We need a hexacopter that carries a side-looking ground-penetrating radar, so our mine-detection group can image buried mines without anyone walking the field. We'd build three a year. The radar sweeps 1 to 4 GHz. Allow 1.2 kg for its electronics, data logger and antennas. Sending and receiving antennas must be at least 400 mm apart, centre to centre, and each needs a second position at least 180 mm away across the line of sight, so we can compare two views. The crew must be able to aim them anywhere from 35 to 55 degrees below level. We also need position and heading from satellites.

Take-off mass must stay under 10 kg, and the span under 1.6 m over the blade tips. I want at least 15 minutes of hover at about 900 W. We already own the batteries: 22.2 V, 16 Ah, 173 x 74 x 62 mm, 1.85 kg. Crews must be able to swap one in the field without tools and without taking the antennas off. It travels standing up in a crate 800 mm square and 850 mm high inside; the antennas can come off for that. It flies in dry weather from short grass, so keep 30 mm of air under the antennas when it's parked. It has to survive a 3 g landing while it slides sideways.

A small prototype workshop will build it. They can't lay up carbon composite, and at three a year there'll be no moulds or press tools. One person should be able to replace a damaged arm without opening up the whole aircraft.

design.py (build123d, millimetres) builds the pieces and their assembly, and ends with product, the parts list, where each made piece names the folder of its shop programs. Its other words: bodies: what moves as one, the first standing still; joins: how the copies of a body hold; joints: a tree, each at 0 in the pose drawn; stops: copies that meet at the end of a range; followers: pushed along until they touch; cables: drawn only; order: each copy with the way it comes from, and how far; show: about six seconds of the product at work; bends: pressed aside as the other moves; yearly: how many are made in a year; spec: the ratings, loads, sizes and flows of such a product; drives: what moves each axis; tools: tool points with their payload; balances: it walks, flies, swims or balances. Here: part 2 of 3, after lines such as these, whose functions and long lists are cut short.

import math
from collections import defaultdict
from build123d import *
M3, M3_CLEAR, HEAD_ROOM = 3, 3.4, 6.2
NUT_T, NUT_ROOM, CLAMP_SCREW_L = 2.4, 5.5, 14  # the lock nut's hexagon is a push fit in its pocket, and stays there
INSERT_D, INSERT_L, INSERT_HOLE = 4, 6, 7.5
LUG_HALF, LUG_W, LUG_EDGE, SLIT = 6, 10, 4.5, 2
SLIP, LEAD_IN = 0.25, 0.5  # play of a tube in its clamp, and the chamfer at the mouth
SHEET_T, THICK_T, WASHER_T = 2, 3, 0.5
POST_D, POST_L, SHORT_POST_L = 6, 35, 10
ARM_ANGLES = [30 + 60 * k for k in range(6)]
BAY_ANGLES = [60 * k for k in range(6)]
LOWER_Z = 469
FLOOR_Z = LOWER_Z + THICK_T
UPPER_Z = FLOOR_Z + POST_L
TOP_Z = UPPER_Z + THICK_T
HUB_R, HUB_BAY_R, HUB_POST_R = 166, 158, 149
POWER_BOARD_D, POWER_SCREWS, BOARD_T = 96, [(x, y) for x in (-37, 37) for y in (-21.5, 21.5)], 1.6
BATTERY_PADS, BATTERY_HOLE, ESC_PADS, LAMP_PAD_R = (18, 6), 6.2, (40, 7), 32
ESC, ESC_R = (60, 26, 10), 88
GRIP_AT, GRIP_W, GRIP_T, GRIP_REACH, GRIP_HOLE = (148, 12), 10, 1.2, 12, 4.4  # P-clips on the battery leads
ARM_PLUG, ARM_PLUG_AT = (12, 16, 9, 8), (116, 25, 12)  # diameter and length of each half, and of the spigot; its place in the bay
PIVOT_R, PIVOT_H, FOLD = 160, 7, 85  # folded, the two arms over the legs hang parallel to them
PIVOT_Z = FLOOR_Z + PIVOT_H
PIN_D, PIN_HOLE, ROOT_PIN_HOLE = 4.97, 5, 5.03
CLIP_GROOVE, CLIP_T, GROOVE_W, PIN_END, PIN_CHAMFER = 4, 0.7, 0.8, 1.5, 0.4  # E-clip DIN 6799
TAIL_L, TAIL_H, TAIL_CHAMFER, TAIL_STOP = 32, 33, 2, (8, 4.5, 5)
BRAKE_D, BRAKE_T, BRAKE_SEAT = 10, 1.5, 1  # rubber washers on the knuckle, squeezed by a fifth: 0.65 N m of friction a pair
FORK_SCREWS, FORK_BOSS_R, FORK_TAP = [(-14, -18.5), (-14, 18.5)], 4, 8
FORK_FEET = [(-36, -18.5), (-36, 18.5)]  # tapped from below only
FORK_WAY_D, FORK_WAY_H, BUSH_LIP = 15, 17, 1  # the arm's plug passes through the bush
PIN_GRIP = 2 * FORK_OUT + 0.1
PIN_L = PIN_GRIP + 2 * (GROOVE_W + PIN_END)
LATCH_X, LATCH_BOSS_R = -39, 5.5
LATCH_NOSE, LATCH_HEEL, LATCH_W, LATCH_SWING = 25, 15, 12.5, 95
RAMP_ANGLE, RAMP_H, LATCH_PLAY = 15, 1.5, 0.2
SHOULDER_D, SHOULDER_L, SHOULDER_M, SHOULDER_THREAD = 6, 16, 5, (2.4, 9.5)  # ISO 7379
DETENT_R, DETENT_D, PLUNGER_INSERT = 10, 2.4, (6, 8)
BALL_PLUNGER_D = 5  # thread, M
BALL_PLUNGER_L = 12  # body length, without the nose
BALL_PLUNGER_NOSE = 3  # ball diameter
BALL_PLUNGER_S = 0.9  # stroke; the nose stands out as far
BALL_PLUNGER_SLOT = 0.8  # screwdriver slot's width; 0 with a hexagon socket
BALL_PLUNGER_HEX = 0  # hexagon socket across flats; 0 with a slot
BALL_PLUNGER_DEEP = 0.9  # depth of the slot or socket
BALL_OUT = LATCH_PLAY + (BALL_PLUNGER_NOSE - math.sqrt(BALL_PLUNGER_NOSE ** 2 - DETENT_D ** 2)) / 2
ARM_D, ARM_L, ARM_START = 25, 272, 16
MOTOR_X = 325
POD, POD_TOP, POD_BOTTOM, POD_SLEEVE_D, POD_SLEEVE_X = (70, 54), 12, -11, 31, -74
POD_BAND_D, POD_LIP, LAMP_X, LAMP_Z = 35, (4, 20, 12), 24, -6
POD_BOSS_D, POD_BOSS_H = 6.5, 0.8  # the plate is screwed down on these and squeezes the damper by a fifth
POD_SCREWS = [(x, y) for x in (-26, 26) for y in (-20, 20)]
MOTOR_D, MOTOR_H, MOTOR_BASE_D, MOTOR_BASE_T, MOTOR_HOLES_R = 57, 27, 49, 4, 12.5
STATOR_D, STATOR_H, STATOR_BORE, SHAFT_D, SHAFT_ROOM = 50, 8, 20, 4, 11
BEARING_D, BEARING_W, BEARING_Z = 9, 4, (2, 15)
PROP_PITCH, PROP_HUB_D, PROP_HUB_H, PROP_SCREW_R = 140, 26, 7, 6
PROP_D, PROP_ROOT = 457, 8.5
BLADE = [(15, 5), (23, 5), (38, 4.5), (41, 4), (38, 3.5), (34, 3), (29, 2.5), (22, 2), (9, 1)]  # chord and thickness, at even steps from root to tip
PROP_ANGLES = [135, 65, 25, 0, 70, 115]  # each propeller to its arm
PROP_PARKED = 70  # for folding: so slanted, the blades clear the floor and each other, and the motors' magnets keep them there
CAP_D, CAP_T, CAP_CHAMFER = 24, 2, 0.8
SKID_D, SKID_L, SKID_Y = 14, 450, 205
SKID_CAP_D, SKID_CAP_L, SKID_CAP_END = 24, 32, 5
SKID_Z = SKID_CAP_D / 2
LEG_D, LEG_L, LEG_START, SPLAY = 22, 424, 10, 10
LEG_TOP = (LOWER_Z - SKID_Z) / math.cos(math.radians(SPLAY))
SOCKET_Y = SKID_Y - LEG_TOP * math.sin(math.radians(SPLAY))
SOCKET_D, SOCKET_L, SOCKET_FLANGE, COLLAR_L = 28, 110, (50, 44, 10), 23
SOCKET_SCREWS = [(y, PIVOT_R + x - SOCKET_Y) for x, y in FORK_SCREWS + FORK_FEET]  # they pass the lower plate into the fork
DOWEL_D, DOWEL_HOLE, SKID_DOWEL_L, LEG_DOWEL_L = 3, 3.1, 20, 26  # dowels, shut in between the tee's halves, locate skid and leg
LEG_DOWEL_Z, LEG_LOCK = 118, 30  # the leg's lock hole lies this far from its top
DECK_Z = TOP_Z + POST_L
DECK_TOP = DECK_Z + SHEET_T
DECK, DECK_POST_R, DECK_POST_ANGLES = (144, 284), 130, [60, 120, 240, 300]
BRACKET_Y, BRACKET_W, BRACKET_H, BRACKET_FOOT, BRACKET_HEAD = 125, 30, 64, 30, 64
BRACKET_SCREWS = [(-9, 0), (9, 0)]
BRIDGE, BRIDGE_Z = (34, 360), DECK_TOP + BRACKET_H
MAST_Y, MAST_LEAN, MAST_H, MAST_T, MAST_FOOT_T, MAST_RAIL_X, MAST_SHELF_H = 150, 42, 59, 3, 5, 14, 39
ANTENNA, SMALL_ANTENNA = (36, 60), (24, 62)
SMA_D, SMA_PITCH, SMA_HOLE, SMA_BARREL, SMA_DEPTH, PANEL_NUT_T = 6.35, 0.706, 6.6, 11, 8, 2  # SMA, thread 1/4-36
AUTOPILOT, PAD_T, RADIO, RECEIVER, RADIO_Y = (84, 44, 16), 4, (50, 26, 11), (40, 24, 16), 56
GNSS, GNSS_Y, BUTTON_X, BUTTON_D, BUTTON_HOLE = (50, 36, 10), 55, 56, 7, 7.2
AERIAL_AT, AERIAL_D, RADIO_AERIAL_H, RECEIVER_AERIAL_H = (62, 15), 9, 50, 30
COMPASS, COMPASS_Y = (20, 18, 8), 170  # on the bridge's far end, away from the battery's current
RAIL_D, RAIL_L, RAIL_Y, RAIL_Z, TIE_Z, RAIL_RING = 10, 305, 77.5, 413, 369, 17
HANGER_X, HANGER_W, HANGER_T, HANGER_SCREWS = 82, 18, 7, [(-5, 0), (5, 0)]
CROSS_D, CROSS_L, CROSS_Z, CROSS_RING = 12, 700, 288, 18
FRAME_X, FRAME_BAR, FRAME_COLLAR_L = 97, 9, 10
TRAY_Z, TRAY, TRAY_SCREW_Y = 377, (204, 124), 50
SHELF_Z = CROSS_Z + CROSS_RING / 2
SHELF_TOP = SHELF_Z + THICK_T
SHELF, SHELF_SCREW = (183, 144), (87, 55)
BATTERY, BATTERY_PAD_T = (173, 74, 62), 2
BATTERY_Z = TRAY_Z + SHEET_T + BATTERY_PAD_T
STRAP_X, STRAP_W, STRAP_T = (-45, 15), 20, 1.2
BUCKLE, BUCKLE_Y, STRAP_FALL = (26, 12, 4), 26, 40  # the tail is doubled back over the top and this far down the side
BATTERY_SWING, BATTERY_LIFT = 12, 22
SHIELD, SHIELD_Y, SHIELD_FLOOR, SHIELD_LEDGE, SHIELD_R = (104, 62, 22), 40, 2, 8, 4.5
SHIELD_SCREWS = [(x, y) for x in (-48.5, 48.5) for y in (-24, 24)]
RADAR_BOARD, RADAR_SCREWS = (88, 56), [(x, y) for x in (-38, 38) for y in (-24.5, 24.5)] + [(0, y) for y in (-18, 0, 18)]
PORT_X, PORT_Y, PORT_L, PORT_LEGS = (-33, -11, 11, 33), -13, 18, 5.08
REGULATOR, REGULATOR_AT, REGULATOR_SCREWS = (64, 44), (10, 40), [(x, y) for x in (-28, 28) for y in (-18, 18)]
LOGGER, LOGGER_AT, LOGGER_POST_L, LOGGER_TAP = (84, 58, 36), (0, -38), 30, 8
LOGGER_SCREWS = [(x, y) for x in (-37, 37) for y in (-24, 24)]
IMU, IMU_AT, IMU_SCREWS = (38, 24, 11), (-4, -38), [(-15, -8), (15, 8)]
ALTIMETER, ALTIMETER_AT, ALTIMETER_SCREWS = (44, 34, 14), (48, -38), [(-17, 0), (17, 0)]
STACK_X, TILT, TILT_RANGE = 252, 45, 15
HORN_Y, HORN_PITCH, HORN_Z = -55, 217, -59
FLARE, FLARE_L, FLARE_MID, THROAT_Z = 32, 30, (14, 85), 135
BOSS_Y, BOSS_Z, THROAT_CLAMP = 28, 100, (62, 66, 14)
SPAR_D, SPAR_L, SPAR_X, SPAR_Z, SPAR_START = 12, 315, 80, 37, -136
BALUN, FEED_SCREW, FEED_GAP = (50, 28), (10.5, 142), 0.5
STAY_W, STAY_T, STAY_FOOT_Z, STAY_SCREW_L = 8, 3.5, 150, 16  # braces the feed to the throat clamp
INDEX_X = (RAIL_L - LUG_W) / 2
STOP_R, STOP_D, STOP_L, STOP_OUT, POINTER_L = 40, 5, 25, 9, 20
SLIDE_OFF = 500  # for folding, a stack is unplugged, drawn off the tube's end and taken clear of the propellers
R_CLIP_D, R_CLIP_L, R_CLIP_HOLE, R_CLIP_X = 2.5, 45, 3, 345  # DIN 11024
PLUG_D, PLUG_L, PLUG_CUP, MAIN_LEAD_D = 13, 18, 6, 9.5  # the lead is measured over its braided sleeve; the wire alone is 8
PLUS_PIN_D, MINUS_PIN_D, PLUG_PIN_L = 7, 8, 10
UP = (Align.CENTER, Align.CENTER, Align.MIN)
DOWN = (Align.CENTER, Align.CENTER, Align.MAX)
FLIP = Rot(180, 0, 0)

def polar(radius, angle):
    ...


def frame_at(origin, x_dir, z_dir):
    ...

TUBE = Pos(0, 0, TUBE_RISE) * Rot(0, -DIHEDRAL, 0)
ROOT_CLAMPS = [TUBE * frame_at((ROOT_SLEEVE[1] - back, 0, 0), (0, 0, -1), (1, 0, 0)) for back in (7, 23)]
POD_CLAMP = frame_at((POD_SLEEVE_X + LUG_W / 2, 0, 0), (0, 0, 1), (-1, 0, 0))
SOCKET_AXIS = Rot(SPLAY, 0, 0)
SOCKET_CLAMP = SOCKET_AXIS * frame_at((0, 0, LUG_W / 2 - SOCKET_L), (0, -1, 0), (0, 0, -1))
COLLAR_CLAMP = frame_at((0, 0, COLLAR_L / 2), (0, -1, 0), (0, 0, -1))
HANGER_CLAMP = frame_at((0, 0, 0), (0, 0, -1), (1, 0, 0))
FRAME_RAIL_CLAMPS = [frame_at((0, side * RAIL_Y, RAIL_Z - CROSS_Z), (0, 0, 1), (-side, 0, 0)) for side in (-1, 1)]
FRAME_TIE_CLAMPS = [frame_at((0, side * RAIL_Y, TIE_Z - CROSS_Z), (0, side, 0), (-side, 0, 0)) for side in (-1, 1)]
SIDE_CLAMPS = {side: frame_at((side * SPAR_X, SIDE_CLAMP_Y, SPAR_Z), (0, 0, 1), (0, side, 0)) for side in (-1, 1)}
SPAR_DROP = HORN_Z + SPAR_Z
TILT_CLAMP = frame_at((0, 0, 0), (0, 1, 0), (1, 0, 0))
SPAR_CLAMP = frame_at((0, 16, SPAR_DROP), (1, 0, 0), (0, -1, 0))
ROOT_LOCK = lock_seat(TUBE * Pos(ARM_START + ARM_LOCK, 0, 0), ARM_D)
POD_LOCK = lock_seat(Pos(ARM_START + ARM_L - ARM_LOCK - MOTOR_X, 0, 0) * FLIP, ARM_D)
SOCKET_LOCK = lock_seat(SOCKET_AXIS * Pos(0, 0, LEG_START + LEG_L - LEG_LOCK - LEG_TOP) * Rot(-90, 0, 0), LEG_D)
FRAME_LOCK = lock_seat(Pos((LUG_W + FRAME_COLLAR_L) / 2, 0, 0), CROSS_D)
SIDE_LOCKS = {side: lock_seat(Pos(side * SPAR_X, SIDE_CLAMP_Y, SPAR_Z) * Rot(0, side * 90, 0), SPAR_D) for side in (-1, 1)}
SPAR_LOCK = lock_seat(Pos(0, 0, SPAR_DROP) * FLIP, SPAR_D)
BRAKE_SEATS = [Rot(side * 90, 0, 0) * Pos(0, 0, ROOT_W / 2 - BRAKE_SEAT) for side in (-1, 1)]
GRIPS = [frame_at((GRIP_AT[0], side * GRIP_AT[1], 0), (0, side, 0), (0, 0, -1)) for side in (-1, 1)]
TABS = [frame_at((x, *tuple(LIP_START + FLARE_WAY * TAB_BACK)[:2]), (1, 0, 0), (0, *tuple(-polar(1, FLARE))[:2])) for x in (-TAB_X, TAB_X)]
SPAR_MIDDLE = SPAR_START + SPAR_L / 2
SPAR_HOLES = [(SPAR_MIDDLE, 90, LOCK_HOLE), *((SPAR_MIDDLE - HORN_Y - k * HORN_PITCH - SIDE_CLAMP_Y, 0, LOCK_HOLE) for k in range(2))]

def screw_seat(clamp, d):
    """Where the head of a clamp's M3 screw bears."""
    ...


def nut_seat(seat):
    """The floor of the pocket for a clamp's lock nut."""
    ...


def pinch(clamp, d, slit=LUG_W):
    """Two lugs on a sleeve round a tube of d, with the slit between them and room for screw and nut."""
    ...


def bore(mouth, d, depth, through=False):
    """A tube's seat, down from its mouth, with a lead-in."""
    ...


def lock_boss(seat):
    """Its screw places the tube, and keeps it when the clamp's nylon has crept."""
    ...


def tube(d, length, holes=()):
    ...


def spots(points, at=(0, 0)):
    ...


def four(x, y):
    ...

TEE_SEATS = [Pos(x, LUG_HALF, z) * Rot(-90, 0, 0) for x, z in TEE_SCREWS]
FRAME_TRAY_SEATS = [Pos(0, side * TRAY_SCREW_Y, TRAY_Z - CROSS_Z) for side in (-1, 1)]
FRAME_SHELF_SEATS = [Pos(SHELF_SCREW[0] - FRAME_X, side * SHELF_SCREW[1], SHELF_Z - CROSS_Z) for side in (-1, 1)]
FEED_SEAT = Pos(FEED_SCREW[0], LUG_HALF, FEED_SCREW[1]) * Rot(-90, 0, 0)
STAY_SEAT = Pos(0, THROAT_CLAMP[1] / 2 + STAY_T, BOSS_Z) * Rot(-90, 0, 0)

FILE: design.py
INDEX_REACH = STACK_X - SPAR_X - RAIL_L / 2  # from the spar to the index plate


def spar_clamp(reach):
    """Joins a spar to the cross tube, along which it reaches this far; its pinch screw sets the tilt."""
    with BuildPart() as clamp:
        with BuildSketch(Plane.YZ.offset(reach)):
            Circle(CROSS_RING / 2)
        extrude(amount=-reach - CROSS_RING / 2)
        pinch(TILT_CLAMP, CROSS_D, 2 * reach)
        with Locations((0, 0, SPAR_DROP)):
            Box(12, 12, -SPAR_DROP - 4, align=UP)
        with Locations(Pos(0, 6, SPAR_DROP) * Rot(-90, 0, 0)):
            Cylinder(CROSS_RING / 2 - 0.2, 30)
        bore(TILT_CLAMP * Pos(0, 0, reach), CROSS_D, reach + CROSS_RING / 2, through=True)
        bore(SPAR_CLAMP * Pos(0, 0, 30 - LUG_W / 2), SPAR_D, 30, through=True)
        lock_boss(SPAR_LOCK)
        pinch(SPAR_CLAMP, SPAR_D, 50)
    return clamp.part


def make_cross_clamp():
    return spar_clamp(CROSS_RING / 2)


def make_index_clamp():
    """The inner clamp butts on the index plate, and carries the stop pin and the pointer."""
    with BuildPart() as clamp:
        add(spar_clamp(INDEX_REACH))
        with BuildSketch(Plane.YZ.offset(INDEX_REACH)):
            with Locations((0, STOP_R)):
                Rectangle(12, STOP_R, align=(Align.CENTER, Align.MAX))
                Circle(6)
                Polygon((-3, 5), (3, 5), (0, 9), align=None)
                Circle(STOP_D / 2, mode=Mode.SUBTRACT)
            Circle(CROSS_RING / 2 - 1, mode=Mode.SUBTRACT)
        extrude(amount=-POINTER_L)
    return clamp.part


def make_spar():
    return tube(SPAR_D, SPAR_L, SPAR_HOLES)


# ---------------------------------------------------------------- circuit boards
def make_power_board():
    with BuildPart() as board:
        Cylinder(POWER_BOARD_D / 2, BOARD_T, align=UP)
        with Locations(*POWER_SCREWS):
            Hole(1.6)
        with Locations((BATTERY_PADS[0], 0)), GridLocations(0, 2 * BATTERY_PADS[1], 1, 2):
            Hole(BATTERY_HOLE / 2)  # for 16 mm2 wire
        with PolarLocations(ESC_PADS[0], 6), GridLocations(0, 2 * ESC_PADS[1], 1, 2):
            Hole(1.45)  # for 2.5 mm2 wire
    return board.part


def square_board(size, holes, corner):
    with BuildPart() as board:
        with BuildSketch():
            RectangleRounded(*size, corner)
            with Locations(*holes):
                Circle(1.6, mode=Mode.SUBTRACT)
        extrude(amount=BOARD_T)
    return board.part


def make_regulator_board():
    return square_board(REGULATOR, REGULATOR_SCREWS, 2)


def make_radar_board():
    with BuildPart() as board:
        add(square_board(RADAR_BOARD, RADAR_SCREWS, 4))
        with Locations(*[(x, -PORT_Y) for x in PORT_X]):
            Hole(0.75)
            with GridLocations(PORT_LEGS, PORT_LEGS, 2, 2):
                Hole(0.85)
    return board.part


BALUN_HOLES = [(FEED_SCREW[1] - THROAT_Z - BALUN[0] / 2, side * FEED_SCREW[0]) for side in (-1, 1)]


def make_balun():
    return square_board(BALUN, BALUN_HOLES, 1)


# ---------------------------------------------------------------- bought units
def make_motor_base():
    with BuildPart() as base:
        with BuildSketch():
            Circle(MOTOR_BASE_D / 2)
            with PolarLocations(MOTOR_BASE_D / 2, 4, 45):
                Circle(9, mode=Mode.SUBTRACT)
        extrude(amount=MOTOR_BASE_T)
        Cylinder(STATOR_BORE / 2, BEARING_Z[1] + BEARING_W, align=UP)
        with PolarLocations(MOTOR_HOLES_R, 4):
            Hole(M3 / 2)
        Hole(BEARING_D / 2 - 0.7)
        with Locations((0, 0, BEARING_Z[1]), Pos(0, 0, BEARING_Z[0] + BEARING_W) * FLIP):
            Cylinder(BEARING_D / 2, 10, align=UP, mode=Mode.SUBTRACT)
    return base.part


def make_motor_stator():
    with BuildPart() as stator:
        with Locations((0, 0, 14.5)):
            Cylinder(STATOR_D / 2, STATOR_H)
            Cylinder(STATOR_D / 2 - 1, 17)
            Cylinder(STATOR_BORE / 2, MOTOR_H, mode=Mode.SUBTRACT)
            with PolarLocations(21, 12, 15):
                Box(15, 2, MOTOR_H, mode=Mode.SUBTRACT)  # between the 12 coils
    return stator.part


def make_motor_bearing():
    with BuildPart() as bearing:
        Cylinder(BEARING_D / 2, BEARING_W, align=UP)
        Hole(SHAFT_D / 2 + 0.02)
    return bearing.part


def make_motor_bell():
    with BuildPart() as bell:
        with BuildSketch(Plane.XZ):
            Polygon((0, 0.4), (SHAFT_D / 2, 0.4), (SHAFT_D / 2, 1.3), (3.2, 1.3), (3.2, 1.95), (SHAFT_D / 2, 1.95),  # circlip
                    (SHAFT_D / 2, 19), (2.8, 19), (2.8, 20), (9, 20), (9, 24), (STATOR_D / 2 + 0.3, 23.5), (STATOR_D / 2 + 0.3, 7), (MOTOR_D / 2, 7),  # magnet ring
                    (MOTOR_D / 2, 22), (MOTOR_D / 2 - 3, 25), (10, 26), (10, MOTOR_H), (SHAFT_D / 2, MOTOR_H), (SHAFT_D / 2, MOTOR_H + 9), (0, MOTOR_H + 9), align=None)
        revolve(axis=Axis.Z)
        with BuildSketch(Plane.XY.offset(22)), PolarLocations(17.5, 6, 30):
            RectangleRounded(13, 11, 3)  # air windows
        extrude(amount=5, mode=Mode.SUBTRACT)
        with Locations((0, 0, MOTOR_H)), PolarLocations(PROP_SCREW_R, 4):
            Cylinder(M3 / 2, 6, align=DOWN, mode=Mode.SUBTRACT)
    return bell.part


def propeller(hand):
    """Two blades, twisted to the pitch but flatter near the root; hand 1 lifts when it turns anticlockwise."""
    with BuildPart() as prop:
        for k, (chord, thick) in enumerate(BLADE):
            radius = PROP_ROOT + (PROP_D / 2 - PROP_ROOT) * k / (len(BLADE) - 1)
            twist = min(math.degrees(math.atan(PROP_PITCH / (2 * math.pi * radius))), radius * 0.4)
            with BuildSketch(Plane(Pos(radius, 0, PROP_HUB_H / 2 - 0.5) * Rot(hand * twist, 0, 0) * Plane.YZ.location)):
                with BuildLine():
                    for camber in (0.7, -0.3):
                        Bezier((-hand * chord / 2, 0), (0, camber * thick), (hand * chord / 2, 1.6 * camber * thick), (hand * chord / 2, 0))
                make_face()
        blade = loft(mode=Mode.PRIVATE)
        with PolarLocations(0, 2):
            add(blade)
        Cylinder(PROP_HUB_D / 2, PROP_HUB_H, align=UP)
        Hole(SHAFT_D / 2 + 0.02)
        with PolarLocations(PROP_SCREW_R, 2):
            Hole(1.6)
    return prop.part


def make_anticlockwise_propeller():
    return propeller(1)


def make_clockwise_propeller():
    return propeller(-1)


def module(size, holes=(), sockets=0, corner=3, tap=6):
    """A cased unit with tapped holes in its underside and keyed sockets along both long sides."""
    with BuildPart() as case:
        with BuildSketch():
            RectangleRounded(*size[:2], corner)
        extrude(amount=size[2])
        chamfer(case.edges().group_by(Axis.Z)[-1], 1)
        if holes:
            with Locations(*holes):
                Cylinder(M3 / 2, tap, align=UP, mode=Mode.SUBTRACT)
        if sockets:
            with Locations((0, 0, 5)), GridLocations(13, size[1], sockets, 2):
                Box(9, 4, 4, mode=Mode.SUBTRACT)
    return case.part


def make_speed_controller():
    return module(ESC)


def make_autopilot():
    with BuildPart() as autopilot:
        add(module(AUTOPILOT, sockets=5))
        with Locations((0, 0, AUTOPILOT[2])), GridLocations(40, 20, 2, 2):
            Box(9, 4, 2, align=DOWN, mode=Mode.SUBTRACT)  # sockets for the satellite receivers and the compass
    return autopilot.part


def make_compass():
    return module(COMPASS, sockets=1)


def make_telemetry_radio():
    return module(RADIO, sockets=1)


def make_pilot_receiver():
    return module(RECEIVER, sockets=1)


def make_satellite_receiver():
    return module(GNSS, sockets=3)


def make_inertial_unit():
    return module(IMU, IMU_SCREWS, 1)


def make_altimeter():
    return module(ALTIMETER, ALTIMETER_SCREWS, 1)


def make_logger():
    with BuildPart() as logger:
        add(module(LOGGER, LOGGER_SCREWS, 5, tap=LOGGER_TAP))
        with Locations((0, 0, LOGGER[2])), GridLocations(9, 0, 8, 1):
            Box(6, LOGGER[1], 13, align=DOWN, mode=Mode.SUBTRACT)  # cooling fins
    return logger.part


def make_battery():
    with BuildPart() as pack:
        Box(*BATTERY, align=UP)
        fillet(pack.edges(), 4)
    return pack.part


def make_battery_strap():
    """285 of its 400 go round battery and tray; the rest passes the buckle and hooks on itself."""
    height, side = BATTERY[2] + BATTERY_PAD_T + SHEET_T, BATTERY[1] / 2 + 2 * STRAP_T
    with BuildPart() as strap:
        with BuildSketch(Plane.YZ):
            with Locations((-side, height + 2 * STRAP_T)):
                RectangleRounded(side + BUCKLE_Y, STRAP_FALL, 2, align=(Align.MIN, Align.MAX))
            with Locations((0, height / 2)):
                RectangleRounded(BATTERY[1] + 2 * STRAP_T, height + 2 * STRAP_T, 1.5)
                Rectangle(BATTERY[1], height, mode=Mode.SUBTRACT)
        extrude(amount=STRAP_W / 2, both=True)
        with BuildSketch(Plane.XY.offset(height)), Locations((0, BUCKLE_Y)):
            RectangleRounded(*BUCKLE[:2], 3)
        extrude(amount=BUCKLE[2])
    return strap.part


def connector(d, length, pin_d, pin_l, male, flat=0):
    """Half of an in-line connector: it mates at z = 0, and its leads enter a cup at the other end. A flat on the pin keys it."""
    with BuildPart() as half:
        Cylinder(d / 2, length, align=DOWN)
        chamfer(half.edges().group_by(Axis.Z)[0], 1)
        with Locations((0, 0, -length)):
            Cylinder(d / 2 - 1.5, PLUG_CUP, align=UP, mode=Mode.SUBTRACT)
        with BuildSketch():
            Circle(pin_d / 2)
            if flat:
                with Locations((pin_d - flat, 0)):
                    Rectangle(pin_d, pin_d, mode=Mode.SUBTRACT)
        if male:
            extrude(amount=pin_l)
            chamfer(half.edges().group_by(Axis.Z)[-1], LEAD_IN)
        else:
            extrude(amount=-pin_l - LEAD_IN, mode=Mode.SUBTRACT)
    return half.part


def make_battery_plug(pin_d):
    return connector(PLUG_D, PLUG_L, pin_d, PLUG_PIN_L, True)


def make_battery_socket(pin_d):
    return connector(PLUG_D, PLUG_L, pin_d, PLUG_PIN_L, False)


def make_arm_plug():
    return connector(*ARM_PLUG, True, flat=1)


def make_arm_socket():
    return connector(*ARM_PLUG, False, flat=1)


def antenna(d, height):
    with BuildPart() as head:
        Cone(d / 2, d / 2 - 1, height, align=UP)
        fillet(head.edges().group_by(Axis.Z)[-1], 2)
        Cylinder(SMA_D / 2, SMA_DEPTH, align=UP, mode=Mode.SUBTRACT)
    return head.part


def make_satellite_antenna():
    return antenna(*ANTENNA)


def make_timing_antenna():
    return antenna(*SMALL_ANTENNA)


def make_aerial(height):
    return antenna(AERIAL_D, height)


def make_antenna_socket():
    with BuildPart() as socket:
        with BuildSketch():
            RegularPolygon(4, 6, major_radius=False)
        extrude(amount=-2.5)
        Cylinder(SMA_D / 2, SMA_BARREL, align=UP)
        Cylinder(2, 9, align=DOWN)
    return socket.part


def make_radar_port():
    with BuildPart() as port:
        Box(6.4, 6.4, 2, align=UP)
        with BuildSketch(Plane.XY.offset(SHIELD_LEDGE - SHIELD_FLOOR)):
            RegularPolygon(4, 6, major_radius=False)  # a nut draws this shoulder on the shield's floor
        extrude(amount=-2)
        Cylinder(SMA_D / 2, PORT_L, align=UP)
        Cylinder(0.6, 3, align=DOWN)
        with GridLocations(PORT_LEGS, PORT_LEGS, 2, 2):
            Box(1, 1, 3, align=DOWN)
    return port.part


def make_feed_socket():
    with BuildPart() as socket:
        with Locations((0, 0, -1)):
            Box(9.5, 4, 6)
        with Locations((0, 0, 0)):
            Box(9.5, BOARD_T, 4, align=DOWN, mode=Mode.SUBTRACT)
        with Locations((0, 0, 2)):
            Cylinder(SMA_D / 2, 9.5, align=UP)
    return socket.part


def make_skid_cap():
    with BuildPart() as cap:
        Cylinder(SKID_CAP_D / 2, SKID_CAP_L, align=UP)
        fillet(cap.edges().filter_by(GeomType.CIRCLE), 4)
        with Locations((0, 0, 11), (0, 0, 21)):
            Torus(SKID_CAP_D / 2, 1, mode=Mode.SUBTRACT)
        Cylinder(SKID_D / 2 - 0.1, SKID_CAP_L - SKID_CAP_END, align=UP, mode=Mode.SUBTRACT)
    return cap.part


def make_lamp():
    with BuildPart() as lamp:
        Cylinder(2.5, 8.6, align=UP)
        fillet(lamp.edges().group_by(Axis.Z)[-1], 2.4)
        Cylinder(2.9, 1, align=UP)
        Box(3, 0.5, 4, align=DOWN)
    return lamp.part


def make_arming_button():
    with BuildPart() as button:
        Cylinder(BUTTON_D / 2, 6, align=UP)
        Cylinder(2, 10, align=UP)
        Cylinder(4.75, 10, align=DOWN)
        Box(6, 0.6, 14, align=DOWN)
    return button.part


def make_panel_nut(d, across):
    with BuildPart() as nut:
        with BuildSketch():
            RegularPolygon(across / 2, 6, major_radius=False)
            Circle(d / 2, mode=Mode.SUBTRACT)
        extrude(amount=PANEL_NUT_T)
    return nut.part


def make_lead_grip():
    """A P-clip, drawn closed: the lead runs along y, the screw stands at +x."""
    loop = MAIN_LEAD_D / 2 + GRIP_T
    with BuildPart() as grip:
        with BuildSketch(Plane.XZ):
            Rectangle(GRIP_REACH + GRIP_W / 2, 2 * GRIP_T, align=Align.MIN)
            with Locations((0, loop)):
                Circle(loop)
                Circle(MAIN_LEAD_D / 2, mode=Mode.SUBTRACT)
        extrude(amount=GRIP_W / 2, both=True)
        fillet(grip.edges().filter_by(Axis.Z).group_by(Axis.X)[-1], 4)
        with Locations((GRIP_REACH, 0)):
            Hole(GRIP_HOLE / 2)
    return grip.part


# ---------------------------------------------------------------- standard parts
def socket_screw(length, head_d, head_h, edge, key, d=M3):
    with BuildPart() as screw:
        Cylinder(head_d / 2, head_h, align=UP)
        chamfer(screw.edges().group_by(Axis.Z)[-1], edge)
        Cylinder(d / 2, length, align=DOWN)
        with BuildSketch(Plane.XY.offset(head_h)):
            RegularPolygon(key / 2, 6, major_radius=False)
        extrude(amount=-head_h / 2, mode=Mode.SUBTRACT)
    return screw.part


def make_cap_screw(length):
    return socket_screw(length, 5.5, 3, 0.25, 2.5)


def make_button_screw(length):
    return socket_screw(length, 5.7, 1.65, 1.1, 2)


def make_grip_screw():
    return socket_screw(12, 7.6, 2.2, 1.5, 2.5, d=4)


def make_tapping_screw(length):
    with BuildPart() as screw:
        Cylinder(2.75, 2.4, align=UP)
        fillet(screw.edges().group_by(Axis.Z)[-1], 1)
        Cylinder(1.45, length - 2.3, align=DOWN)
        with Locations((0, 0, 2.3 - length)):
            Cone(0.3, 1.45, 2.3, align=DOWN)
    return screw.part


def make_shoulder_screw():
    neck, end = SHOULDER_THREAD
    with BuildPart() as screw:
        with Locations((0, 0, SHOULDER_L)):
            Cylinder(5, 4.5, align=UP)
        chamfer(screw.edges().group_by(Axis.Z)[-1], 0.4)
        with BuildSketch(Plane.XY.offset(SHOULDER_L + 4.5)):
            RegularPolygon(1.5, 6, major_radius=False)
        extrude(amount=-2.4, mode=Mode.SUBTRACT)
        Cylinder(SHOULDER_D / 2, SHOULDER_L, align=UP)
        Cylinder(1.93, neck, align=DOWN)
        with Locations((0, 0, -neck)):
            Cylinder(SHOULDER_M / 2, end - neck, align=DOWN)
    return screw.part


def make_lock_nut(d, across, hexagon, height):
    with BuildPart() as nut:
        with BuildSketch():
            RegularPolygon(across / 2, 6, major_radius=False)
        extrude(amount=hexagon)
        Cylinder(across / 2 - 0.15, height, align=UP)
        chamfer(nut.edges().group_by(Axis.Z)[-1], 0.4)
        Hole(d / 2)
    return nut.part


def sleeve(d, hole, length, align=UP):
    with BuildPart() as ring:
        Cylinder(d / 2, length, align=align)
        Hole(hole / 2)
    return ring.part


def make_insert():
    return sleeve(INSERT_D, M3, INSERT_L, DOWN)


def make_plunger_insert():
    return sleeve(PLUNGER_INSERT[0], BALL_PLUNGER_D, PLUNGER_INSERT[1], DOWN)


def make_post(length):
    return sleeve(POST_D, M3, length)


def make_logger_spacer():
    return sleeve(POST_D, 3.2, LOGGER_POST_L)


def make_cable_bush():
    """A lip at each end keeps it in the fork while the leads slide through."""
    length = LATCH_BOSS_R - LATCH_X - TAIL_L + 2 * BUSH_LIP
    with BuildPart() as bush:
        Cylinder(FORK_WAY_D / 2, length, align=UP)
        with Locations((0, 0, 0), (0, 0, length - BUSH_LIP)):
            Cylinder(FORK_WAY_D / 2 + 0.6, BUSH_LIP, align=UP)
        Hole(FORK_WAY_D / 2 - 1.25)
    return bush.part


def make_friction_washer():
    return sleeve(BRAKE_D, PIN_HOLE, BRAKE_T)


def make_washer():
    return sleeve(7, 3.2, WASHER_T)


def make_ball_plunger_body():
    r = BALL_PLUNGER_NOSE / 2
    lip = 0.12 * r
    mouth = math.sqrt(r * r - max(0, r - BALL_PLUNGER_S - lip) ** 2) + 0.02
    with BuildPart() as body:
        with Locations((0, 0, -BALL_PLUNGER_L / 2)):
            Cylinder(BALL_PLUNGER_D / 2, BALL_PLUNGER_L)
        chamfer(body.edges().filter_by(GeomType.CIRCLE), 0.08 * BALL_PLUNGER_D)
        with Locations((0, 0, -lip / 2)):
            Cylinder(mouth, lip, mode=Mode.SUBTRACT)  # rolled in, keeps the ball
        with Locations((0, 0, -lip - 0.3 * BALL_PLUNGER_L)):
            Cylinder(r + 0.05, 0.6 * BALL_PLUNGER_L, mode=Mode.SUBTRACT)  # room for the spring
        if BALL_PLUNGER_SLOT:
            with Locations((0, 0, BALL_PLUNGER_DEEP / 2 - BALL_PLUNGER_L)):
                Box(2 * BALL_PLUNGER_D, BALL_PLUNGER_SLOT, BALL_PLUNGER_DEEP, mode=Mode.SUBTRACT)
        else:
            with BuildSketch(Plane.XY.offset(-BALL_PLUNGER_L)):
                RegularPolygon(BALL_PLUNGER_HEX / 2, 6, major_radius=False)
            extrude(amount=BALL_PLUNGER_DEEP, mode=Mode.SUBTRACT)
    return body.part


def make_ball_plunger_ball():
    with BuildPart() as ball:
        with Locations((0, 0, BALL_PLUNGER_S - BALL_PLUNGER_NOSE / 2)):
            Sphere(BALL_PLUNGER_NOSE / 2)
    return ball.part


def make_r_clip():
    """The straight leg lies along x in the cross tube's hole, and the wavy one grips the tube."""
    grip, loop, bend, y = (CROSS_D + R_CLIP_D) / 2 + 0.05, 2.4 * R_CLIP_D, 2 * R_CLIP_D, 3.2 * R_CLIP_D
    x = math.sqrt((grip + bend) ** 2 - y ** 2)
    back = -x - math.sqrt((bend + loop) ** 2 - (y - loop) ** 2)
    f, g = loop / (loop + bend), grip / (grip + bend)
    tip = R_CLIP_L + back - loop - R_CLIP_D / 2
    with BuildPart() as clip:
        with BuildLine() as wire:
            Line((tip, 0), (back, 0))
            a = TangentArc((back, 0), (back + f * (-x - back), loop + f * (y - loop)), tangent=(-1, 0))
            b = TangentArc(a @ 1, (-g * x, g * y), tangent=a % 1)
            c = TangentArc(b @ 1, (g * x, g * y), tangent=b % 1)
            TangentArc(c @ 1, (x + 0.77 * bend, y - 0.64 * bend), tangent=c % 1)
        with BuildSketch(Plane((tip, 0, 0), z_dir=(-1, 0, 0))):
            Circle(R_CLIP_D / 2)
        sweep(path=wire.line)
        chamfer(clip.faces().filter_by(Plane.YZ).sort_by(Axis.X)[-1].edges(), LEAD_IN)
    return clip.part


def make_grip_washer():
    return sleeve(9, 4.3, 0.8)


def make_clip():
    with BuildPart() as clip:
        with BuildSketch():
            Circle(4.5)
            Circle(CLIP_GROOVE / 2, mode=Mode.SUBTRACT)
            with Locations((4.5, 0)):
                Rectangle(9, 3.3, mode=Mode.SUBTRACT)
        extrude(amount=CLIP_T)
    return clip.part


def make_dowel(length):
    with BuildPart() as dowel:
        Cylinder(DOWEL_D / 2, length, align=UP)
        chamfer(dowel.edges().filter_by(GeomType.CIRCLE), 0.3)
    return dowel.part


def make_stop_pin():
    with BuildPart() as pin:
        Cylinder(STOP_D / 2, STOP_L, align=UP)
        chamfer(pin.edges().group_by(Axis.Z)[-1], 0.4)
        Cylinder(STOP_D / 2 + 0.04, STOP_L / 2, align=UP)  # the ridges of its three grooves
    return pin.part


# ---------------------------------------------------------------- putting it together
# Every screw that runs in a tapped hole or an insert takes medium threadlocker
# The pinch screws are drawn to 0.15 N m above their lock nut's running torque, which the nylon bears; lock screws, dowels and clips keep the tubes in place without them
places, bodies = defaultdict(list), defaultdict(list)
joins, joints, stops, followers, drives = [], [], [], [], []
HERE = Location()


def point(place, *xyz):
    return [round(v, 3) for v in (place * Pos(*xyz or (0, 0, 0))).position]


def heading(place, *xyz):
    return [round(v, 5) for v in (place * Pos(*xyz or (0, 0, 1))).position - place.position]


def copy(piece, place, body="frame"):
    """Sets one more copy of a piece and gives its name."""
    places[piece].append(place)
    bodies[body].append(f"{piece}-{len(places[piece])}")
    return bodies[body][-1]


def way_in(place, way, travel, path):
    return {"path": [heading(place, *leg) for leg in path]} if path else {"from": heading(place, *way), "travel": travel}


class Bench:
    """A run of assembly steps on one body, with places counted from `at`."""

    def __init__(self, at=HERE, body="frame"):
        self.at, self.body, self.steps = at, body, []

    def put(self, piece, *where, way=(0, 0, 1), travel=20, path=None, body=None):
        """Puts copies of a piece in one step; way and path are in the piece's own axes."""
        where = [self.at * place for place in where or [HERE]]
        names = [copy(piece, place, body or self.body) for place in where]
        self.steps.append({"put": names, **way_in(where[0], way, travel, path)})
        return names if len(names) > 1 else names[0]

    def fit(self, name, bench, way=(0, 0, 1), travel=40, path=None):
        """Puts what was built aside on another bench; way and path are in that bench's axes."""
        self.steps += [{"group": name, "steps": bench.steps}, {"put": ["@" + name], **way_in(bench.at, way, travel, path)}]

    def bolt(self, *seats, nut_path=None):
        """M3 screws into captive lock nuts."""
        self.put("Lock nut", *map(nut_seat, seats), travel=10, path=nut_path)
        return self.put("Clamp screw", *seats, travel=CLAMP_SCREW_L + 2)

    def inserts(self, host, *seats):
        self.put("Insert", *seats, travel=7)
        joins.extend([name, host, "press"] for name in self.steps[-1]["put"])  # knurled, and melted in with a hot tip

    def lock(self, *seats):
        """Lock screws, through their inserts into the holes of a tube."""
        self.put("Button screw M3x8", *seats, travel=10)


def on(z, points):
    return [Pos(x, y, z) for x, y in points]


def under(z, points):
    return [place * FLIP for place in on(z, points)]


def board_on_posts(bench, piece, centre, holes, top, thick):
    """A board on four short posts, above a plate whose upper face lies at top."""
    holes = spots(holes, centre)
    bench.put("Short post", *on(top, holes))
    bench.put("Button screw M3x6", *under(top - thick, holes), travel=8)
    bench.put(piece, Pos(*centre, top + SHORT_POST_L))
    bench.put("Button screw M3x6", *on(top + SHORT_POST_L + BOARD_T, holes), travel=8)


def taped(bench, host, piece, place):
    name = bench.put(piece, place)
    joins.append([name, host, "glue"])  # on double-sided tape
    return name


PIVOTS = [Rot(0, 0, angle) * Pos(PIVOT_R, 0, PIVOT_Z) for angle in ARM_ANGLES]
PODS = [pivot * TUBE * Pos(MOTOR_X, 0, 0) for pivot in PIVOTS]
MOTOR_Z = POD_TOP + POD_BOSS_H + THICK_T
ESCS = [Rot(0, 0, angle) * Pos(ESC_R, 0, FLOOR_Z) for angle in BAY_ANGLES]
SIDES = {"near": Rot(0, 0, 180), "far": HERE}
STACKS = {name: Pos(side * STACK_X, 0, CROSS_Z) * Rot(-TILT, 0, 0) for name, side in (("left", -1), ("right", 1))}
HORNS = [Pos(0, HORN_Y + k * HORN_PITCH, HORN_Z) for k in range(2)]
HUB_POSTS = [tuple(polar(HUB_POST_R, angle))[:2] for angle in BAY_ANGLES]
DECK_POSTS = [tuple(polar(DECK_POST_R, angle))[:2] for angle in DECK_POST_ANGLES]
RADAR = Pos(0, SHIELD_Y, SHELF_Z - SHIELD[2])
PLUGS = [frame_at((x, y, 448), (0, 1, 0), (1, 0, -3)) for x, y in ((195, -12), (210, 28))]  # z points toward the battery
ARM_PLUGS = [Rot(0, 0, angle) * Pos(0, 0, FLOOR_Z) * frame_at(ARM_PLUG_AT, (0, 0, 1), (1, 0, 0)) for angle in BAY_ANGLES]  # z points toward the controller's lead

def build_hub(main):
    main.put("Lower plate", Pos(0, 0, LOWER_Z))
    fork_screws = [[point(pivot, x, y)[:2] for x, y in FORK_SCREWS + FORK_FEET] for pivot in PIVOTS]
    for angle, pivot, screws in zip(ARM_ANGLES, PIVOTS, fork_screws):
        fork = main.put("Hinge fork", pivot * Pos(0, 0, -PIVOT_H))
        joins.append([main.put("Cable bush", pivot * Pos(BUSH_LIP - TAIL_L, 0, FORK_WAY_H - PIVOT_H) * Rot(0, -90, 0)), fork, "snap"])
        if angle % 180 != 90:  # the two forks over the legs are held by the sockets' screws
            main.put("Button screw M3x8", *under(LOWER_Z, screws), travel=10)
    for name, side in SIDES.items():
        aside = Bench(side * Pos(0, SOCKET_Y, LOWER_Z))
        aside.inserts(aside.put("Leg socket"), SOCKET_LOCK)
        main.fit(f"{name} leg socket", aside, (0, 0, -1))
        main.put("Washer", *[aside.at * seat for seat in under(-SOCKET_FLANGE[2], SOCKET_SCREWS)])
        main.put("Socket screw", *[aside.at * seat for seat in under(-SOCKET_FLANGE[2] - WASHER_T, SOCKET_SCREWS)], travel=22)
    main.put("Post", *on(FLOOR_Z, HUB_POSTS))
    main.put("Button screw M3x8", *under(LOWER_Z, HUB_POSTS), travel=10)
    hangers = [Pos(x, y, RAIL_Z) * Rot(0, 0, 180 * (y > 0)) for x, y in four(HANGER_X, RAIL_Y)]
    for place in hangers:
        aside = Bench(place)
        aside.inserts(hanger := aside.put("Rail hanger"), *on(LOWER_Z - RAIL_Z, HANGER_SCREWS))
        main.fit(hanger.lower(), aside, (0, 0, -1))
        main.put("Button screw M3x8", *[place * seat for seat in on(FLOOR_Z - RAIL_Z, HANGER_SCREWS)], travel=10)
    board_on_posts(main, "Power board", (0, 0), POWER_SCREWS, FLOOR_Z, THICK_T)  # all its leads are soldered or plugged before the lid goes on
    for place, plug in zip(ESCS, ARM_PLUGS):
        taped(main, "Lower plate-1", "Speed controller", place)
        main.put("Arm socket", plug * FLIP, way=(1, 0, 0), travel=30)
    lid = Bench()
    lid.put("Upper plate", Pos(0, 0, UPPER_Z))
    lid.put("Post", *on(TOP_Z, DECK_POSTS))
    lid.put("Button screw M3x8", *under(UPPER_Z, DECK_POSTS), travel=10)
    for grip in GRIPS:
        bolt = Pos(0, 0, UPPER_Z) * grip * Pos(GRIP_REACH, 0, 0)
        lid.put("Lead grip", Pos(0, 0, UPPER_Z) * grip)
        lid.put("Grip screw", bolt * Pos(0, 0, -THICK_T) * FLIP)
        lid.put("Grip washer", bolt * Pos(0, 0, 2 * GRIP_T))
        lid.put("Grip nut", bolt * Pos(0, 0, 2 * GRIP_T + 0.8))
    main.fit("lid", lid)
    main.put("Button screw M3x8", *on(TOP_Z, HUB_POSTS + [spot for screws in fork_screws for spot in screws[:2]]), travel=10)
    return hangers


def build_arm(main, k):
    pivot, pod_at, n = PIVOTS[k], PODS[k], k + 1
    body, rotor, latch_body, detent = f"arm {n}", f"rotor {n}", f"latch {n}", f"detent {n}"
    pod = Bench(pod_at, body)
    pod.inserts(shell := pod.put("Motor pod"), *on(POD_TOP + POD_BOSS_H, POD_SCREWS))
    pod.inserts(shell, POD_LOCK)
    lamp = pod.put("Red lamp" if 1 < k < 5 else "Green lamp", Pos(LAMP_X, 0, LAMP_Z + 1) * FLIP, way=(0, 0, -1), travel=30)
    pod.put("Motor damper", Pos(0, 0, POD_TOP))
    drive = Bench(pod_at * Pos(0, 0, MOTOR_Z), body)
    drive.put("Motor plate", Pos(0, 0, -THICK_T))
    motor = drive.at * Rot(0, 0, 45)
    spun = drive.at * Rot(0, 0, PROP_ANGLES[k])
    unit = [copy("Motor base", motor, body), copy("Motor stator", motor, body), *[copy("Motor bearing", motor * Pos(0, 0, z), body) for z in BEARING_Z], copy("Motor bell", spun, rotor)]
    drive.steps.append({"put": unit, "from": heading(motor), "travel": 20})
    drive.put("Button screw M3x6", *under(-THICK_T, [tuple(polar(MOTOR_HOLES_R, 45 + 90 * i))[:2] for i in range(4)]), travel=8)
    pod.fit(f"drive {n}", drive)
    pod.put("Button screw M3x8", *on(MOTOR_Z, POD_SCREWS), travel=30)
    arm = Bench(pivot, body)
    arm.inserts(root := arm.put("Arm root"), ROOT_LOCK)
    joins.extend([arm.put("Friction washer", seat, travel=5), root, "glue"] for seat in BRAKE_SEATS)
    boom = arm.put("Arm tube", TUBE * Pos(ARM_START, 0, 0), way=(1, 0, 0), travel=55)
    arm.lock(ROOT_LOCK)
    arm.bolt(*[screw_seat(clamp, ARM_D) for clamp in ROOT_CLAMPS])
    arm.fit(f"pod {n}", pod, (1, 0, 0), 45)
    arm.lock(TUBE * Pos(MOTOR_X, 0, 0) * POD_LOCK)
    arm.bolt(TUBE * Pos(MOTOR_X, 0, 0) * screw_seat(POD_CLAMP, ARM_D))
    joins.extend([[root, boom, "clamp"], [shell, boom, "clamp"], [lamp, shell, "glue"]])
    main.fit(body, arm, (1, 0, 0), 50)
    across = pivot * Rot(90, 0, 0)
    main.put("Hinge pin", across, travel=PIN_L)
    main.put("E-clip", *[across * Pos(0, 0, side * (PIN_GRIP + GROOVE_W) / 2 - CLIP_T / 2) * Rot(0, 0, 180) for side in (-1, 1)], way=(-1, 0, 0), travel=15)
    main.put("Arm plug", ARM_PLUGS[k], path=[(0, 0, -10), (6, 13, 0), (0, 0, 29), (-3, 0, 0), (0, 0, 51)])  # over the speed controller, then under the battery lead's clip
    stud = pivot * Pos(LATCH_X, 0, UPPER_Z - PIVOT_Z)
    button = Bench(stud * Pos(0, 0, THICK_T + LATCH_PLAY), latch_body)
    latch, nose = button.put("Latch"), button.at * Pos(-DETENT_R, 0, 0) * FLIP
    joins.append([button.put("Plunger insert", Pos(-DETENT_R, 0, 0) * FLIP, travel=10), latch, "press"])
    plunger = [copy("Ball plunger body", nose, latch_body), copy("Ball plunger ball", nose * Pos(0, 0, BALL_OUT - BALL_PLUNGER_S), detent)]
    button.steps.append({"put": plunger, "from": [0, 0, 1], "travel": 20})
    main.fit(latch_body, button)
    main.put("Shoulder screw", stud, travel=28)
    hand = 1 if k % 2 else -1
    horns_off = {**{f"{name} clip": R_CLIP_L for name in STACKS}, **{f"{name} tilt.slide": SLIDE_OFF for name in STACKS}}
    joints.extend([
        {"name": f"fold {n}", "type": "hinge", "on": "frame", "moves": body, "at": point(pivot), "axis": heading(pivot, 0, 1, 0), "range": [0, FOLD],
         "holds_by": [latch, root], "after": {latch_body: 90, rotor: hand * (PROP_PARKED - PROP_ANGLES[k]), **horns_off}},  # latched when up; the friction washers keep it folded
        {"name": latch_body, "type": "hinge", "on": "frame", "moves": latch_body, "at": point(stud), "axis": [0, 0, 1], "range": [0, LATCH_SWING], "holds_by": [plunger[1], "Upper plate-1"]},
        {"name": detent, "type": "slide", "on": latch_body, "moves": detent, "at": point(nose), "axis": [0, 0, 1], "range": [round(BALL_OUT - BALL_PLUNGER_S, 2), round(BALL_OUT, 2)]},
        {"name": rotor, "type": "hinge", "on": body, "moves": rotor, "at": point(motor), "axis": heading(motor, 0, 0, hand)}])
    followers.append({"joint": detent, "between": [plunger[1], "Upper plate-1"], "toward": -1})
    stops.extend([{"joint": f"fold {n}", "at": 0, "between": [root, f"Hinge fork-{n}"]}, {"joint": f"fold {n}", "at": FOLD, "between": [root, "Lower plate-1"]}])
    stops.extend({"joint": latch_body, "at": end, "between": [latch, root]} for end in (0, LATCH_SWING))
    drives.append({"joint": rotor, "by": [unit[1], unit[-1]], "rated": 0.5, "peak": 0.8, "speed": 33000, "brake": False})  # 0.028 N m an ampere: 18 and 29 A in the phases; an estimated 33 N of thrust at 5500 rpm


def build_propeller(main, k):
    prop = Bench(PODS[k] * Pos(0, 0, MOTOR_Z + MOTOR_H) * Rot(0, 0, PROP_ANGLES[k]), f"rotor {k + 1}")
    prop.put("Anticlockwise propeller" if k % 2 else "Clockwise propeller")
    prop.put("Propeller cap", Pos(0, 0, PROP_HUB_H))
    prop.put("Propeller screw", *on(PROP_HUB_H + CAP_T, [(-PROP_SCREW_R, 0), (PROP_SCREW_R, 0)]))
    main.steps += prop.steps


def build_leg(main, name, tee):
    turn = SIDES[name]
    leg = Bench(turn * Pos(0, SKID_Y, SKID_Z) * SOCKET_AXIS)
    halves = [leg.put(tee)]
    for piece, z, length in (("Skid dowel", 0, SKID_DOWEL_L), ("Leg dowel", LEG_DOWEL_Z, LEG_DOWEL_L)):
        leg.put(piece, Pos(0, length / 2, z) * Rot(90, 0, 0))
    skid = leg.put("Skid", Rot(0, 90, 0), way=(0, -1, 0), travel=30)
    strut = leg.put("Leg", Pos(0, 0, LEG_START + LEG_L / 2), way=(0, -1, 0), travel=30)
    halves.append(leg.put(tee, Rot(0, 0, 180), way=(0, 1, 0)))
    for half in (HERE, Rot(0, 0, 180)):
        leg.bolt(*[half * seat for seat in TEE_SEATS])
    for end in (HERE, Rot(0, 0, 180)):
        place = end * Pos(SKID_L / 2 + SKID_CAP_END - SKID_CAP_L, 0, 0) * Rot(0, 90, 0)
        joins.append([leg.put("Red skid cap" if point(leg.at * place)[0] < 0 else "Black skid cap", place, travel=SKID_CAP_L), skid, "press"])
    collar_at = Pos(0, 0, LEG_TOP - SOCKET_L - COLLAR_L)
    collar = leg.put("Leg collar", collar_at, travel=SOCKET_L)
    leg.bolt(collar_at * screw_seat(COLLAR_CLAMP, LEG_D))
    main.fit(f"{name} leg", leg, (0, 0, -1), SOCKET_L)
    main.lock(turn * Pos(0, SOCKET_Y, LOWER_Z) * SOCKET_LOCK)
    main.bolt(turn * Pos(0, SOCKET_Y, LOWER_Z) * screw_seat(SOCKET_CLAMP, LEG_D))
    socket = f"Leg socket-{len(places['Leg'])}"
    joins.extend([[half, strut, "clamp"] for half in halves] + [[collar, strut, "clamp"], [socket, strut, "clamp"]])


def build_avionics(main):
    pad = taped(main, "Upper plate-1", "Autopilot pad", Pos(0, 0, TOP_Z))
    taped(main, pad, "Autopilot", Pos(0, 0, TOP_Z + PAD_T))
    taped(main, "Upper plate-1", "Telemetry radio", Pos(0, RADIO_Y, TOP_Z))
    taped(main, "Upper plate-1", "Pilot receiver", Pos(0, -RADIO_Y, TOP_Z))
    top = Bench()
    deck = top.put("Deck", Pos(0, 0, DECK_Z))
    top.put("Arming button", Pos(BUTTON_X, 0, DECK_Z), way=(0, 0, -1))
    top.put("Button nut", Pos(BUTTON_X, 0, DECK_TOP))
    for name, side in SIDES.items():
        foot = side * Pos(*AERIAL_AT, DECK_Z)
        top.put("Antenna socket", foot, way=(0, 0, -1))
        top.put("Socket nut", foot * Pos(0, 0, SHEET_T))
        top.put("Telemetry aerial" if name == "far" else "Receiver aerial", foot * Pos(0, 0, SHEET_T + PANEL_NUT_T))
        taped(top, deck, "Satellite receiver", side * Pos(0, GNSS_Y, DECK_TOP) * Rot(0, 0, 90))
        aside = Bench(side * Pos(0, BRACKET_Y, DECK_TOP))
        bracket = aside.put("Mast bracket")
        aside.inserts(bracket, *under(0, BRACKET_SCREWS))
        aside.inserts(bracket, *on(BRACKET_H, BRACKET_SCREWS))
        top.fit(f"{name} bracket", aside)
        top.put("Button screw M3x8", *[aside.at * seat for seat in under(-SHEET_T, BRACKET_SCREWS)], travel=10)
    taped(top, top.put("Bridge", Pos(0, 0, BRIDGE_Z)), "Compass", Pos(0, COMPASS_Y, BRIDGE_Z + SHEET_T))
    for name, side in SIDES.items():
        mast = Bench(side * Pos(0, MAST_Y, BRIDGE_Z + SHEET_T))
        mast.put("Shelf mast" if name == "far" else "Mast")
        for piece, y, z in [("Satellite antenna", MAST_LEAN, MAST_H), ("Timing antenna", 0, MAST_SHELF_H)][:1 + (name == "far")]:
            mast.put("Antenna socket", Pos(0, y, z - MAST_T), path=[(0, 0, -SMA_BARREL - 1), (0, 40 if y else -40, 0)])
            mast.put("Socket nut", Pos(0, y, z))
            mast.put(piece, Pos(0, y, z + PANEL_NUT_T))
        top.fit(f"{name} mast", mast)
        top.put("Button screw M3x12", *[mast.at * seat for seat in on(MAST_FOOT_T, spots(BRACKET_SCREWS, (0, BRACKET_Y - MAST_Y)))], travel=14)
    main.fit("deck", top)
    main.put("Button screw M3x8", *on(DECK_TOP, DECK_POSTS), travel=10)


def build_shelf():
    shelf, top = Bench(), SHELF_TOP
    shelf.put("Payload shelf", Pos(0, 0, SHELF_Z))
    shelf.put("Altimeter", Pos(*ALTIMETER_AT, SHELF_Z) * FLIP)
    shelf.put("Button screw M3x8", *on(top, spots(ALTIMETER_SCREWS, ALTIMETER_AT)), travel=10)
    shelf.put("Inertial unit", Pos(*IMU_AT, top))
    shelf.put("Button screw M3x8", *under(SHELF_Z, spots(IMU_SCREWS, IMU_AT)), travel=10)
    shelf.put("Logger spacer", *on(top, spots(LOGGER_SCREWS, LOGGER_AT)))
    shelf.put("Logger", Pos(*LOGGER_AT, top + LOGGER_POST_L))
    shelf.put("Logger screw", *under(SHELF_Z, spots(LOGGER_SCREWS, LOGGER_AT)), travel=45)
    board_on_posts(shelf, "Regulator board", REGULATOR_AT, REGULATOR_SCREWS, top, THICK_T)
    radar, card = Bench(RADAR), Bench(RADAR * Pos(0, 0, SHIELD_LEDGE + BOARD_T) * FLIP)
    radar.put("Radar shield")
    board = card.put("Radar board")
    joins.extend([port, board, "solder"] for port in card.put("Radar port", *on(BOARD_T, [(x, -PORT_Y) for x in PORT_X])))
    radar.fit("radar card", card, (0, 0, -1))
    radar.put("Button screw M3x6", *on(SHIELD_LEDGE + BOARD_T, RADAR_SCREWS))
    radar.put("Socket nut", *under(0, [(x, PORT_Y) for x in PORT_X]))
    shelf.fit("radar", radar, (0, 0, -1))
    shelf.put("Button screw M3x8", *on(top, spots(SHIELD_SCREWS, (0, SHIELD_Y))))
    return shelf


def build_cage(main, hangers):
    cage, along = Bench(), Rot(0, 90, 0)
    cross = cage.put("Cross tube", Pos(0, 0, CROSS_Z) * along)
    ends = [side * Pos(FRAME_X, 0, CROSS_Z) for side in SIDES.values()]
    frames = []
    for end in ends:
        aside = Bench(end)
        frames.append(aside.put("Cage frame"))
        aside.inserts(frames[-1], *FRAME_TRAY_SEATS, *FRAME_SHELF_SEATS, FRAME_LOCK)
        cage.fit(frames[-1].lower(), aside, (1, 0, 0), CROSS_L / 2)
        cage.lock(end * FRAME_LOCK)
        cage.bolt(end * screw_seat(HANGER_CLAMP, CROSS_D))
    cage.fit("shelf", build_shelf(), path=[(0, 0, 18), (0, 200, 0)])
    cage.put("Button screw M3x8", *on(SHELF_TOP, four(*SHELF_SCREW)), travel=10)
    ties = cage.put("Rail", *[Pos(0, y, TIE_Z) * along for y in (-RAIL_Y, RAIL_Y)], travel=RAIL_L)
    cage.bolt(*[end * screw_seat(clamp, RAIL_D) for end in ends for clamp in FRAME_TIE_CLAMPS])
    for side in (-1, 1):
        place = Pos(side * INDEX_X, 0, CROSS_Z)
        joins.append([cage.put("Index plate", place, way=(side, 0, 0), travel=CROSS_L / 2), ties[0], "clamp"])
        cage.bolt(place * screw_seat(FRAME_TIE_CLAMPS[0], RAIL_D))
    tray = cage.put("Battery tray", Pos(0, 0, TRAY_Z), travel=60)
    cage.put("Button screw M3x8", *on(TRAY_Z + SHEET_T, four(FRAME_X, TRAY_SCREW_Y)), travel=10)
    taped(cage, tray, "Battery pad", Pos(0, 0, TRAY_Z + SHEET_T))
    main.fit("cage", cage, (0, 0, -1), 150)
    rails = main.put("Rail", *[Pos(0, y, RAIL_Z) * along for y in (-RAIL_Y, RAIL_Y)], travel=RAIL_L)
    for k, place in enumerate(hangers):
        main.bolt(place * screw_seat(HANGER_CLAMP, RAIL_D))
        joins.append([f"Rail hanger-{k + 1}", rails[k % 2], "clamp"])
    for end in ends:
        for clamp in FRAME_RAIL_CLAMPS:
            main.bolt(end * screw_seat(clamp, RAIL_D))
    joins.extend([frame, held, "clamp"] for frame in frames for held in (cross, *ties, *rails))


def build_battery(main):
    """Changed with the horns at any tilt: its end is swung toward the near rail, lifted over the stop, and drawn straight out beside the feed."""
    battery = main.put("Battery", Pos(0, 0, BATTERY_Z), path=[(0, 0, BATTERY_LIFT), polar(450, -BATTERY_SWING)])
    main.steps[-1]["turn"] = {"at": [0, 0, BATTERY_Z], "axis": [0, 0, 1], "angle": -BATTERY_SWING}
    for x in STRAP_X:
        strap = copy("Battery strap", Pos(x, 0, TRAY_Z))
        main.steps.append({"put": [strap], "in_place": "tied"})
        joins.extend([[strap, battery, "tie"], [strap, "Battery tray-1", "tie"]])  # drawn tight through the buckle and closed by hook and loop
    # The poles can't be crossed: the battery has the socket on plus and the larger pin on minus
    for plug, halves in zip(PLUGS, (("Blue battery socket", "Blue battery plug"), ("Red battery plug", "Red battery socket"))):
        main.put(halves[0], plug, way=(1, 0, 0))
        main.put(halves[1], plug * FLIP, way=(0, 0, -1), travel=PLUG_PIN_L + 2)


def build_horn(at, body):
    horn, turned = Bench(at, body), Rot(0, 0, 180)
    for half in (HERE, turned):
        horn.put("Horn plate", half, way=(0, 1, 0))
    cheeks = [horn.put("Left horn cheek", way=(-1, 0, 0)), horn.put("Right horn cheek", way=(1, 0, 0))]
    for cheek, side in zip(cheeks, (-1, 1)):
        horn.inserts(cheek, SIDE_LOCKS[side])
    for half in (HERE, turned):
        horn.put("Tapping screw", *[half * tab for tab in TABS], travel=12)
    horn.put("Throat clamp", Pos(0, 0, BOSS_Z), travel=80)
    feed = Bench(at, body)
    balun = feed.put("Balun", frame_at((0, -BOARD_T / 2, THROAT_Z + BALUN[0] / 2), (0, 0, 1), (0, 1, 0)))
    joins.append([feed.put("Feed socket", Pos(0, 0, THROAT_Z + BALUN[0])), balun, "solder"])
    horn.fit(f"feed {len(places['Balun'])}", feed)
    for half in (HERE, turned):
        horn.put("Feed half", half, way=(0, 1, 0))
    for half in (HERE, turned):
        horn.bolt(half * FEED_SEAT)
        horn.put("Stay screw", half * STAY_SEAT, travel=STAY_SCREW_L + 2)
    return horn, cheeks


def build_stack(main, name):
    body, side = f"{name} horns", 1 if name == "right" else -1
    stack, clamps, spars = Bench(STACKS[name], body), [], []
    horns = [build_horn(stack.at * place, body) for place in HORNS]
    seats = [Pos(x * SPAR_X, 0, 0) * Rot(0, 0, 180 * (x < 0)) for x in (-1, 1)]
    stack.fit(f"{name} horn 1", horns[0][0], (0, 1, 0))
    for x, seat in zip((-1, 1), seats):
        aside = Bench(stack.at, body)
        clamps.append(aside.put("Index clamp" if x == -side else "Cross clamp", seat))
        aside.inserts(clamps[-1], seat * SPAR_LOCK)
        spars.append(aside.put("White spar" if side == 1 and x < 0 else "Spar", Pos(x * SPAR_X, SPAR_MIDDLE, SPAR_DROP) * Rot(90, 0, 0), travel=SPAR_L))
        aside.lock(seat * SPAR_LOCK)
        aside.bolt(seat * screw_seat(SPAR_CLAMP, SPAR_D))
        if x == -side:
            pin = aside.put("Stop pin", seat * TILT_CLAMP * Pos(0, STOP_R, INDEX_REACH + STOP_OUT - STOP_L))
            joins.append([pin, clamps[-1], "press"])
        stack.fit(f"{name} spar {len(spars)}", aside, (0, 1, 0), SPAR_L)
    stack.fit(f"{name} horn 2", horns[1][0], (0, 1, 0), SPAR_L / 2)
    for i, x in enumerate((-1, 1)):
        stack.lock(*[place * SIDE_LOCKS[x] for place in HORNS])
        stack.bolt(*[place * screw_seat(SIDE_CLAMPS[x], SPAR_D) for place in HORNS])
        joins.extend([held, spars[i], "clamp"] for held in (clamps[i], *(cheeks[i] for _, cheeks in horns)))
    main.fit(body, stack, (side, 0, 0), CROSS_L / 2)
    set_tilt = Bench(stack.at, body)
    for seat in seats:
        set_tilt.bolt(seat * screw_seat(TILT_CLAMP, CROSS_D), nut_path=[(0, 0, 4), (25, 0, 0)])
    main.steps += set_tilt.steps
    end = stack.at * frame_at((side * (R_CLIP_X - STACK_X), 0, 0), (0, 1, 0), (1, 0, 0))
    clip = main.put("R-clip", end, way=(-1, 0, 0), travel=R_CLIP_L, body=f"{name} clip")
    joints.extend([
        {"name": f"{name} clip", "type": "slide", "on": "frame", "moves": f"{name} clip", "at": point(end), "axis": heading(end, -1, 0, 0), "comes_out": True,
         "range": [0, R_CLIP_L], "holds_by": [clip, "Cross tube-1"]},
        {"name": f"{name} tilt", "type": "turn-slide", "on": "frame", "moves": body, "at": point(stack.at), "axis": [side, 0, 0], "comes_out": True,
         "range": {"turn": [-TILT_RANGE, TILT_RANGE], "slide": [0, SLIDE_OFF]}, "holds_by": [clamps[0], "Cross tube-1"], "after": {f"{name} clip": R_CLIP_L}}])
    stops.extend({"joint": f"{name} tilt.turn", "at": end, "between": [pin, f"Index plate-{1 + (side > 0)}"]} for end in (-TILT_RANGE, TILT_RANGE))


def build():
    main = Bench()
    hangers = build_hub(main)
    for k in range(6):
        build_arm(main, k)
    build_leg(main, "near", "Orange tee half")
    build_leg(main, "far", "Black tee half")
    build_avionics(main)
    build_cage(main, hangers)
    for name in STACKS:
        build_stack(main, name)
    build_battery(main)
    for k in range(6):
        build_propeller(main, k)
    return main.steps


order = build()


# ---------------------------------------------------------------- wiring
#   As is usual in flight packs, the cells have no cut-out: each branch has a fuse, the autopilot watches volts and amperes, the charger balances the cells.
# 22.2 V, 24 A each behind 40 A fuses: power board to six 40 A speed controllers, which make of that 530 W the motor's peak of 29 A at 18 V.
#   Three phase leads and the lamp's lead pass a keyed plug in the bay and a loop that feeds the fold, and run down the arm. No brakes or encoders.
# 5 V, 3 A behind a 2 A fuse at 22.2 V: the power board's converter to the autopilot, which feeds compass, radios and satellite receivers; and 15 mA to each pod's lamp.
# The autopilot sends each controller its throttle pulses; the arming button, or the switch on the pilot's radio, cuts all six.
#   Its throttle limit is set before the first flight: scaled by the power board's VOLTS line to 18 V at the motors, and cut back by its AMPS line at 145 A.
# 22.2 V, 1 A behind a 3 A fuse: power board to the payload regulator; from there 5 V, 1.8 A to the logger (inertial unit, altimeter), and filtered 5 V, 0.6 A to the radar.
#   The regulator's three plugs can't be swapped: JST XH for the 22.2 V, VH for the logger, PH for the radar.
# Coaxial: four radar ports to the four horns; two antennas to the satellite receivers; the timing antenna to the logger; an aerial to each radio.
cables = []


def route(place, *points, body="frame"):
    return [[body, point(place, *xyz)] for xyz in points]


def lead(d, colour, *runs, skin="rubber"):
    cables.append({"d": d, "finish": f"{colour} {skin}", "through": [stop for run in runs for stop in run]})
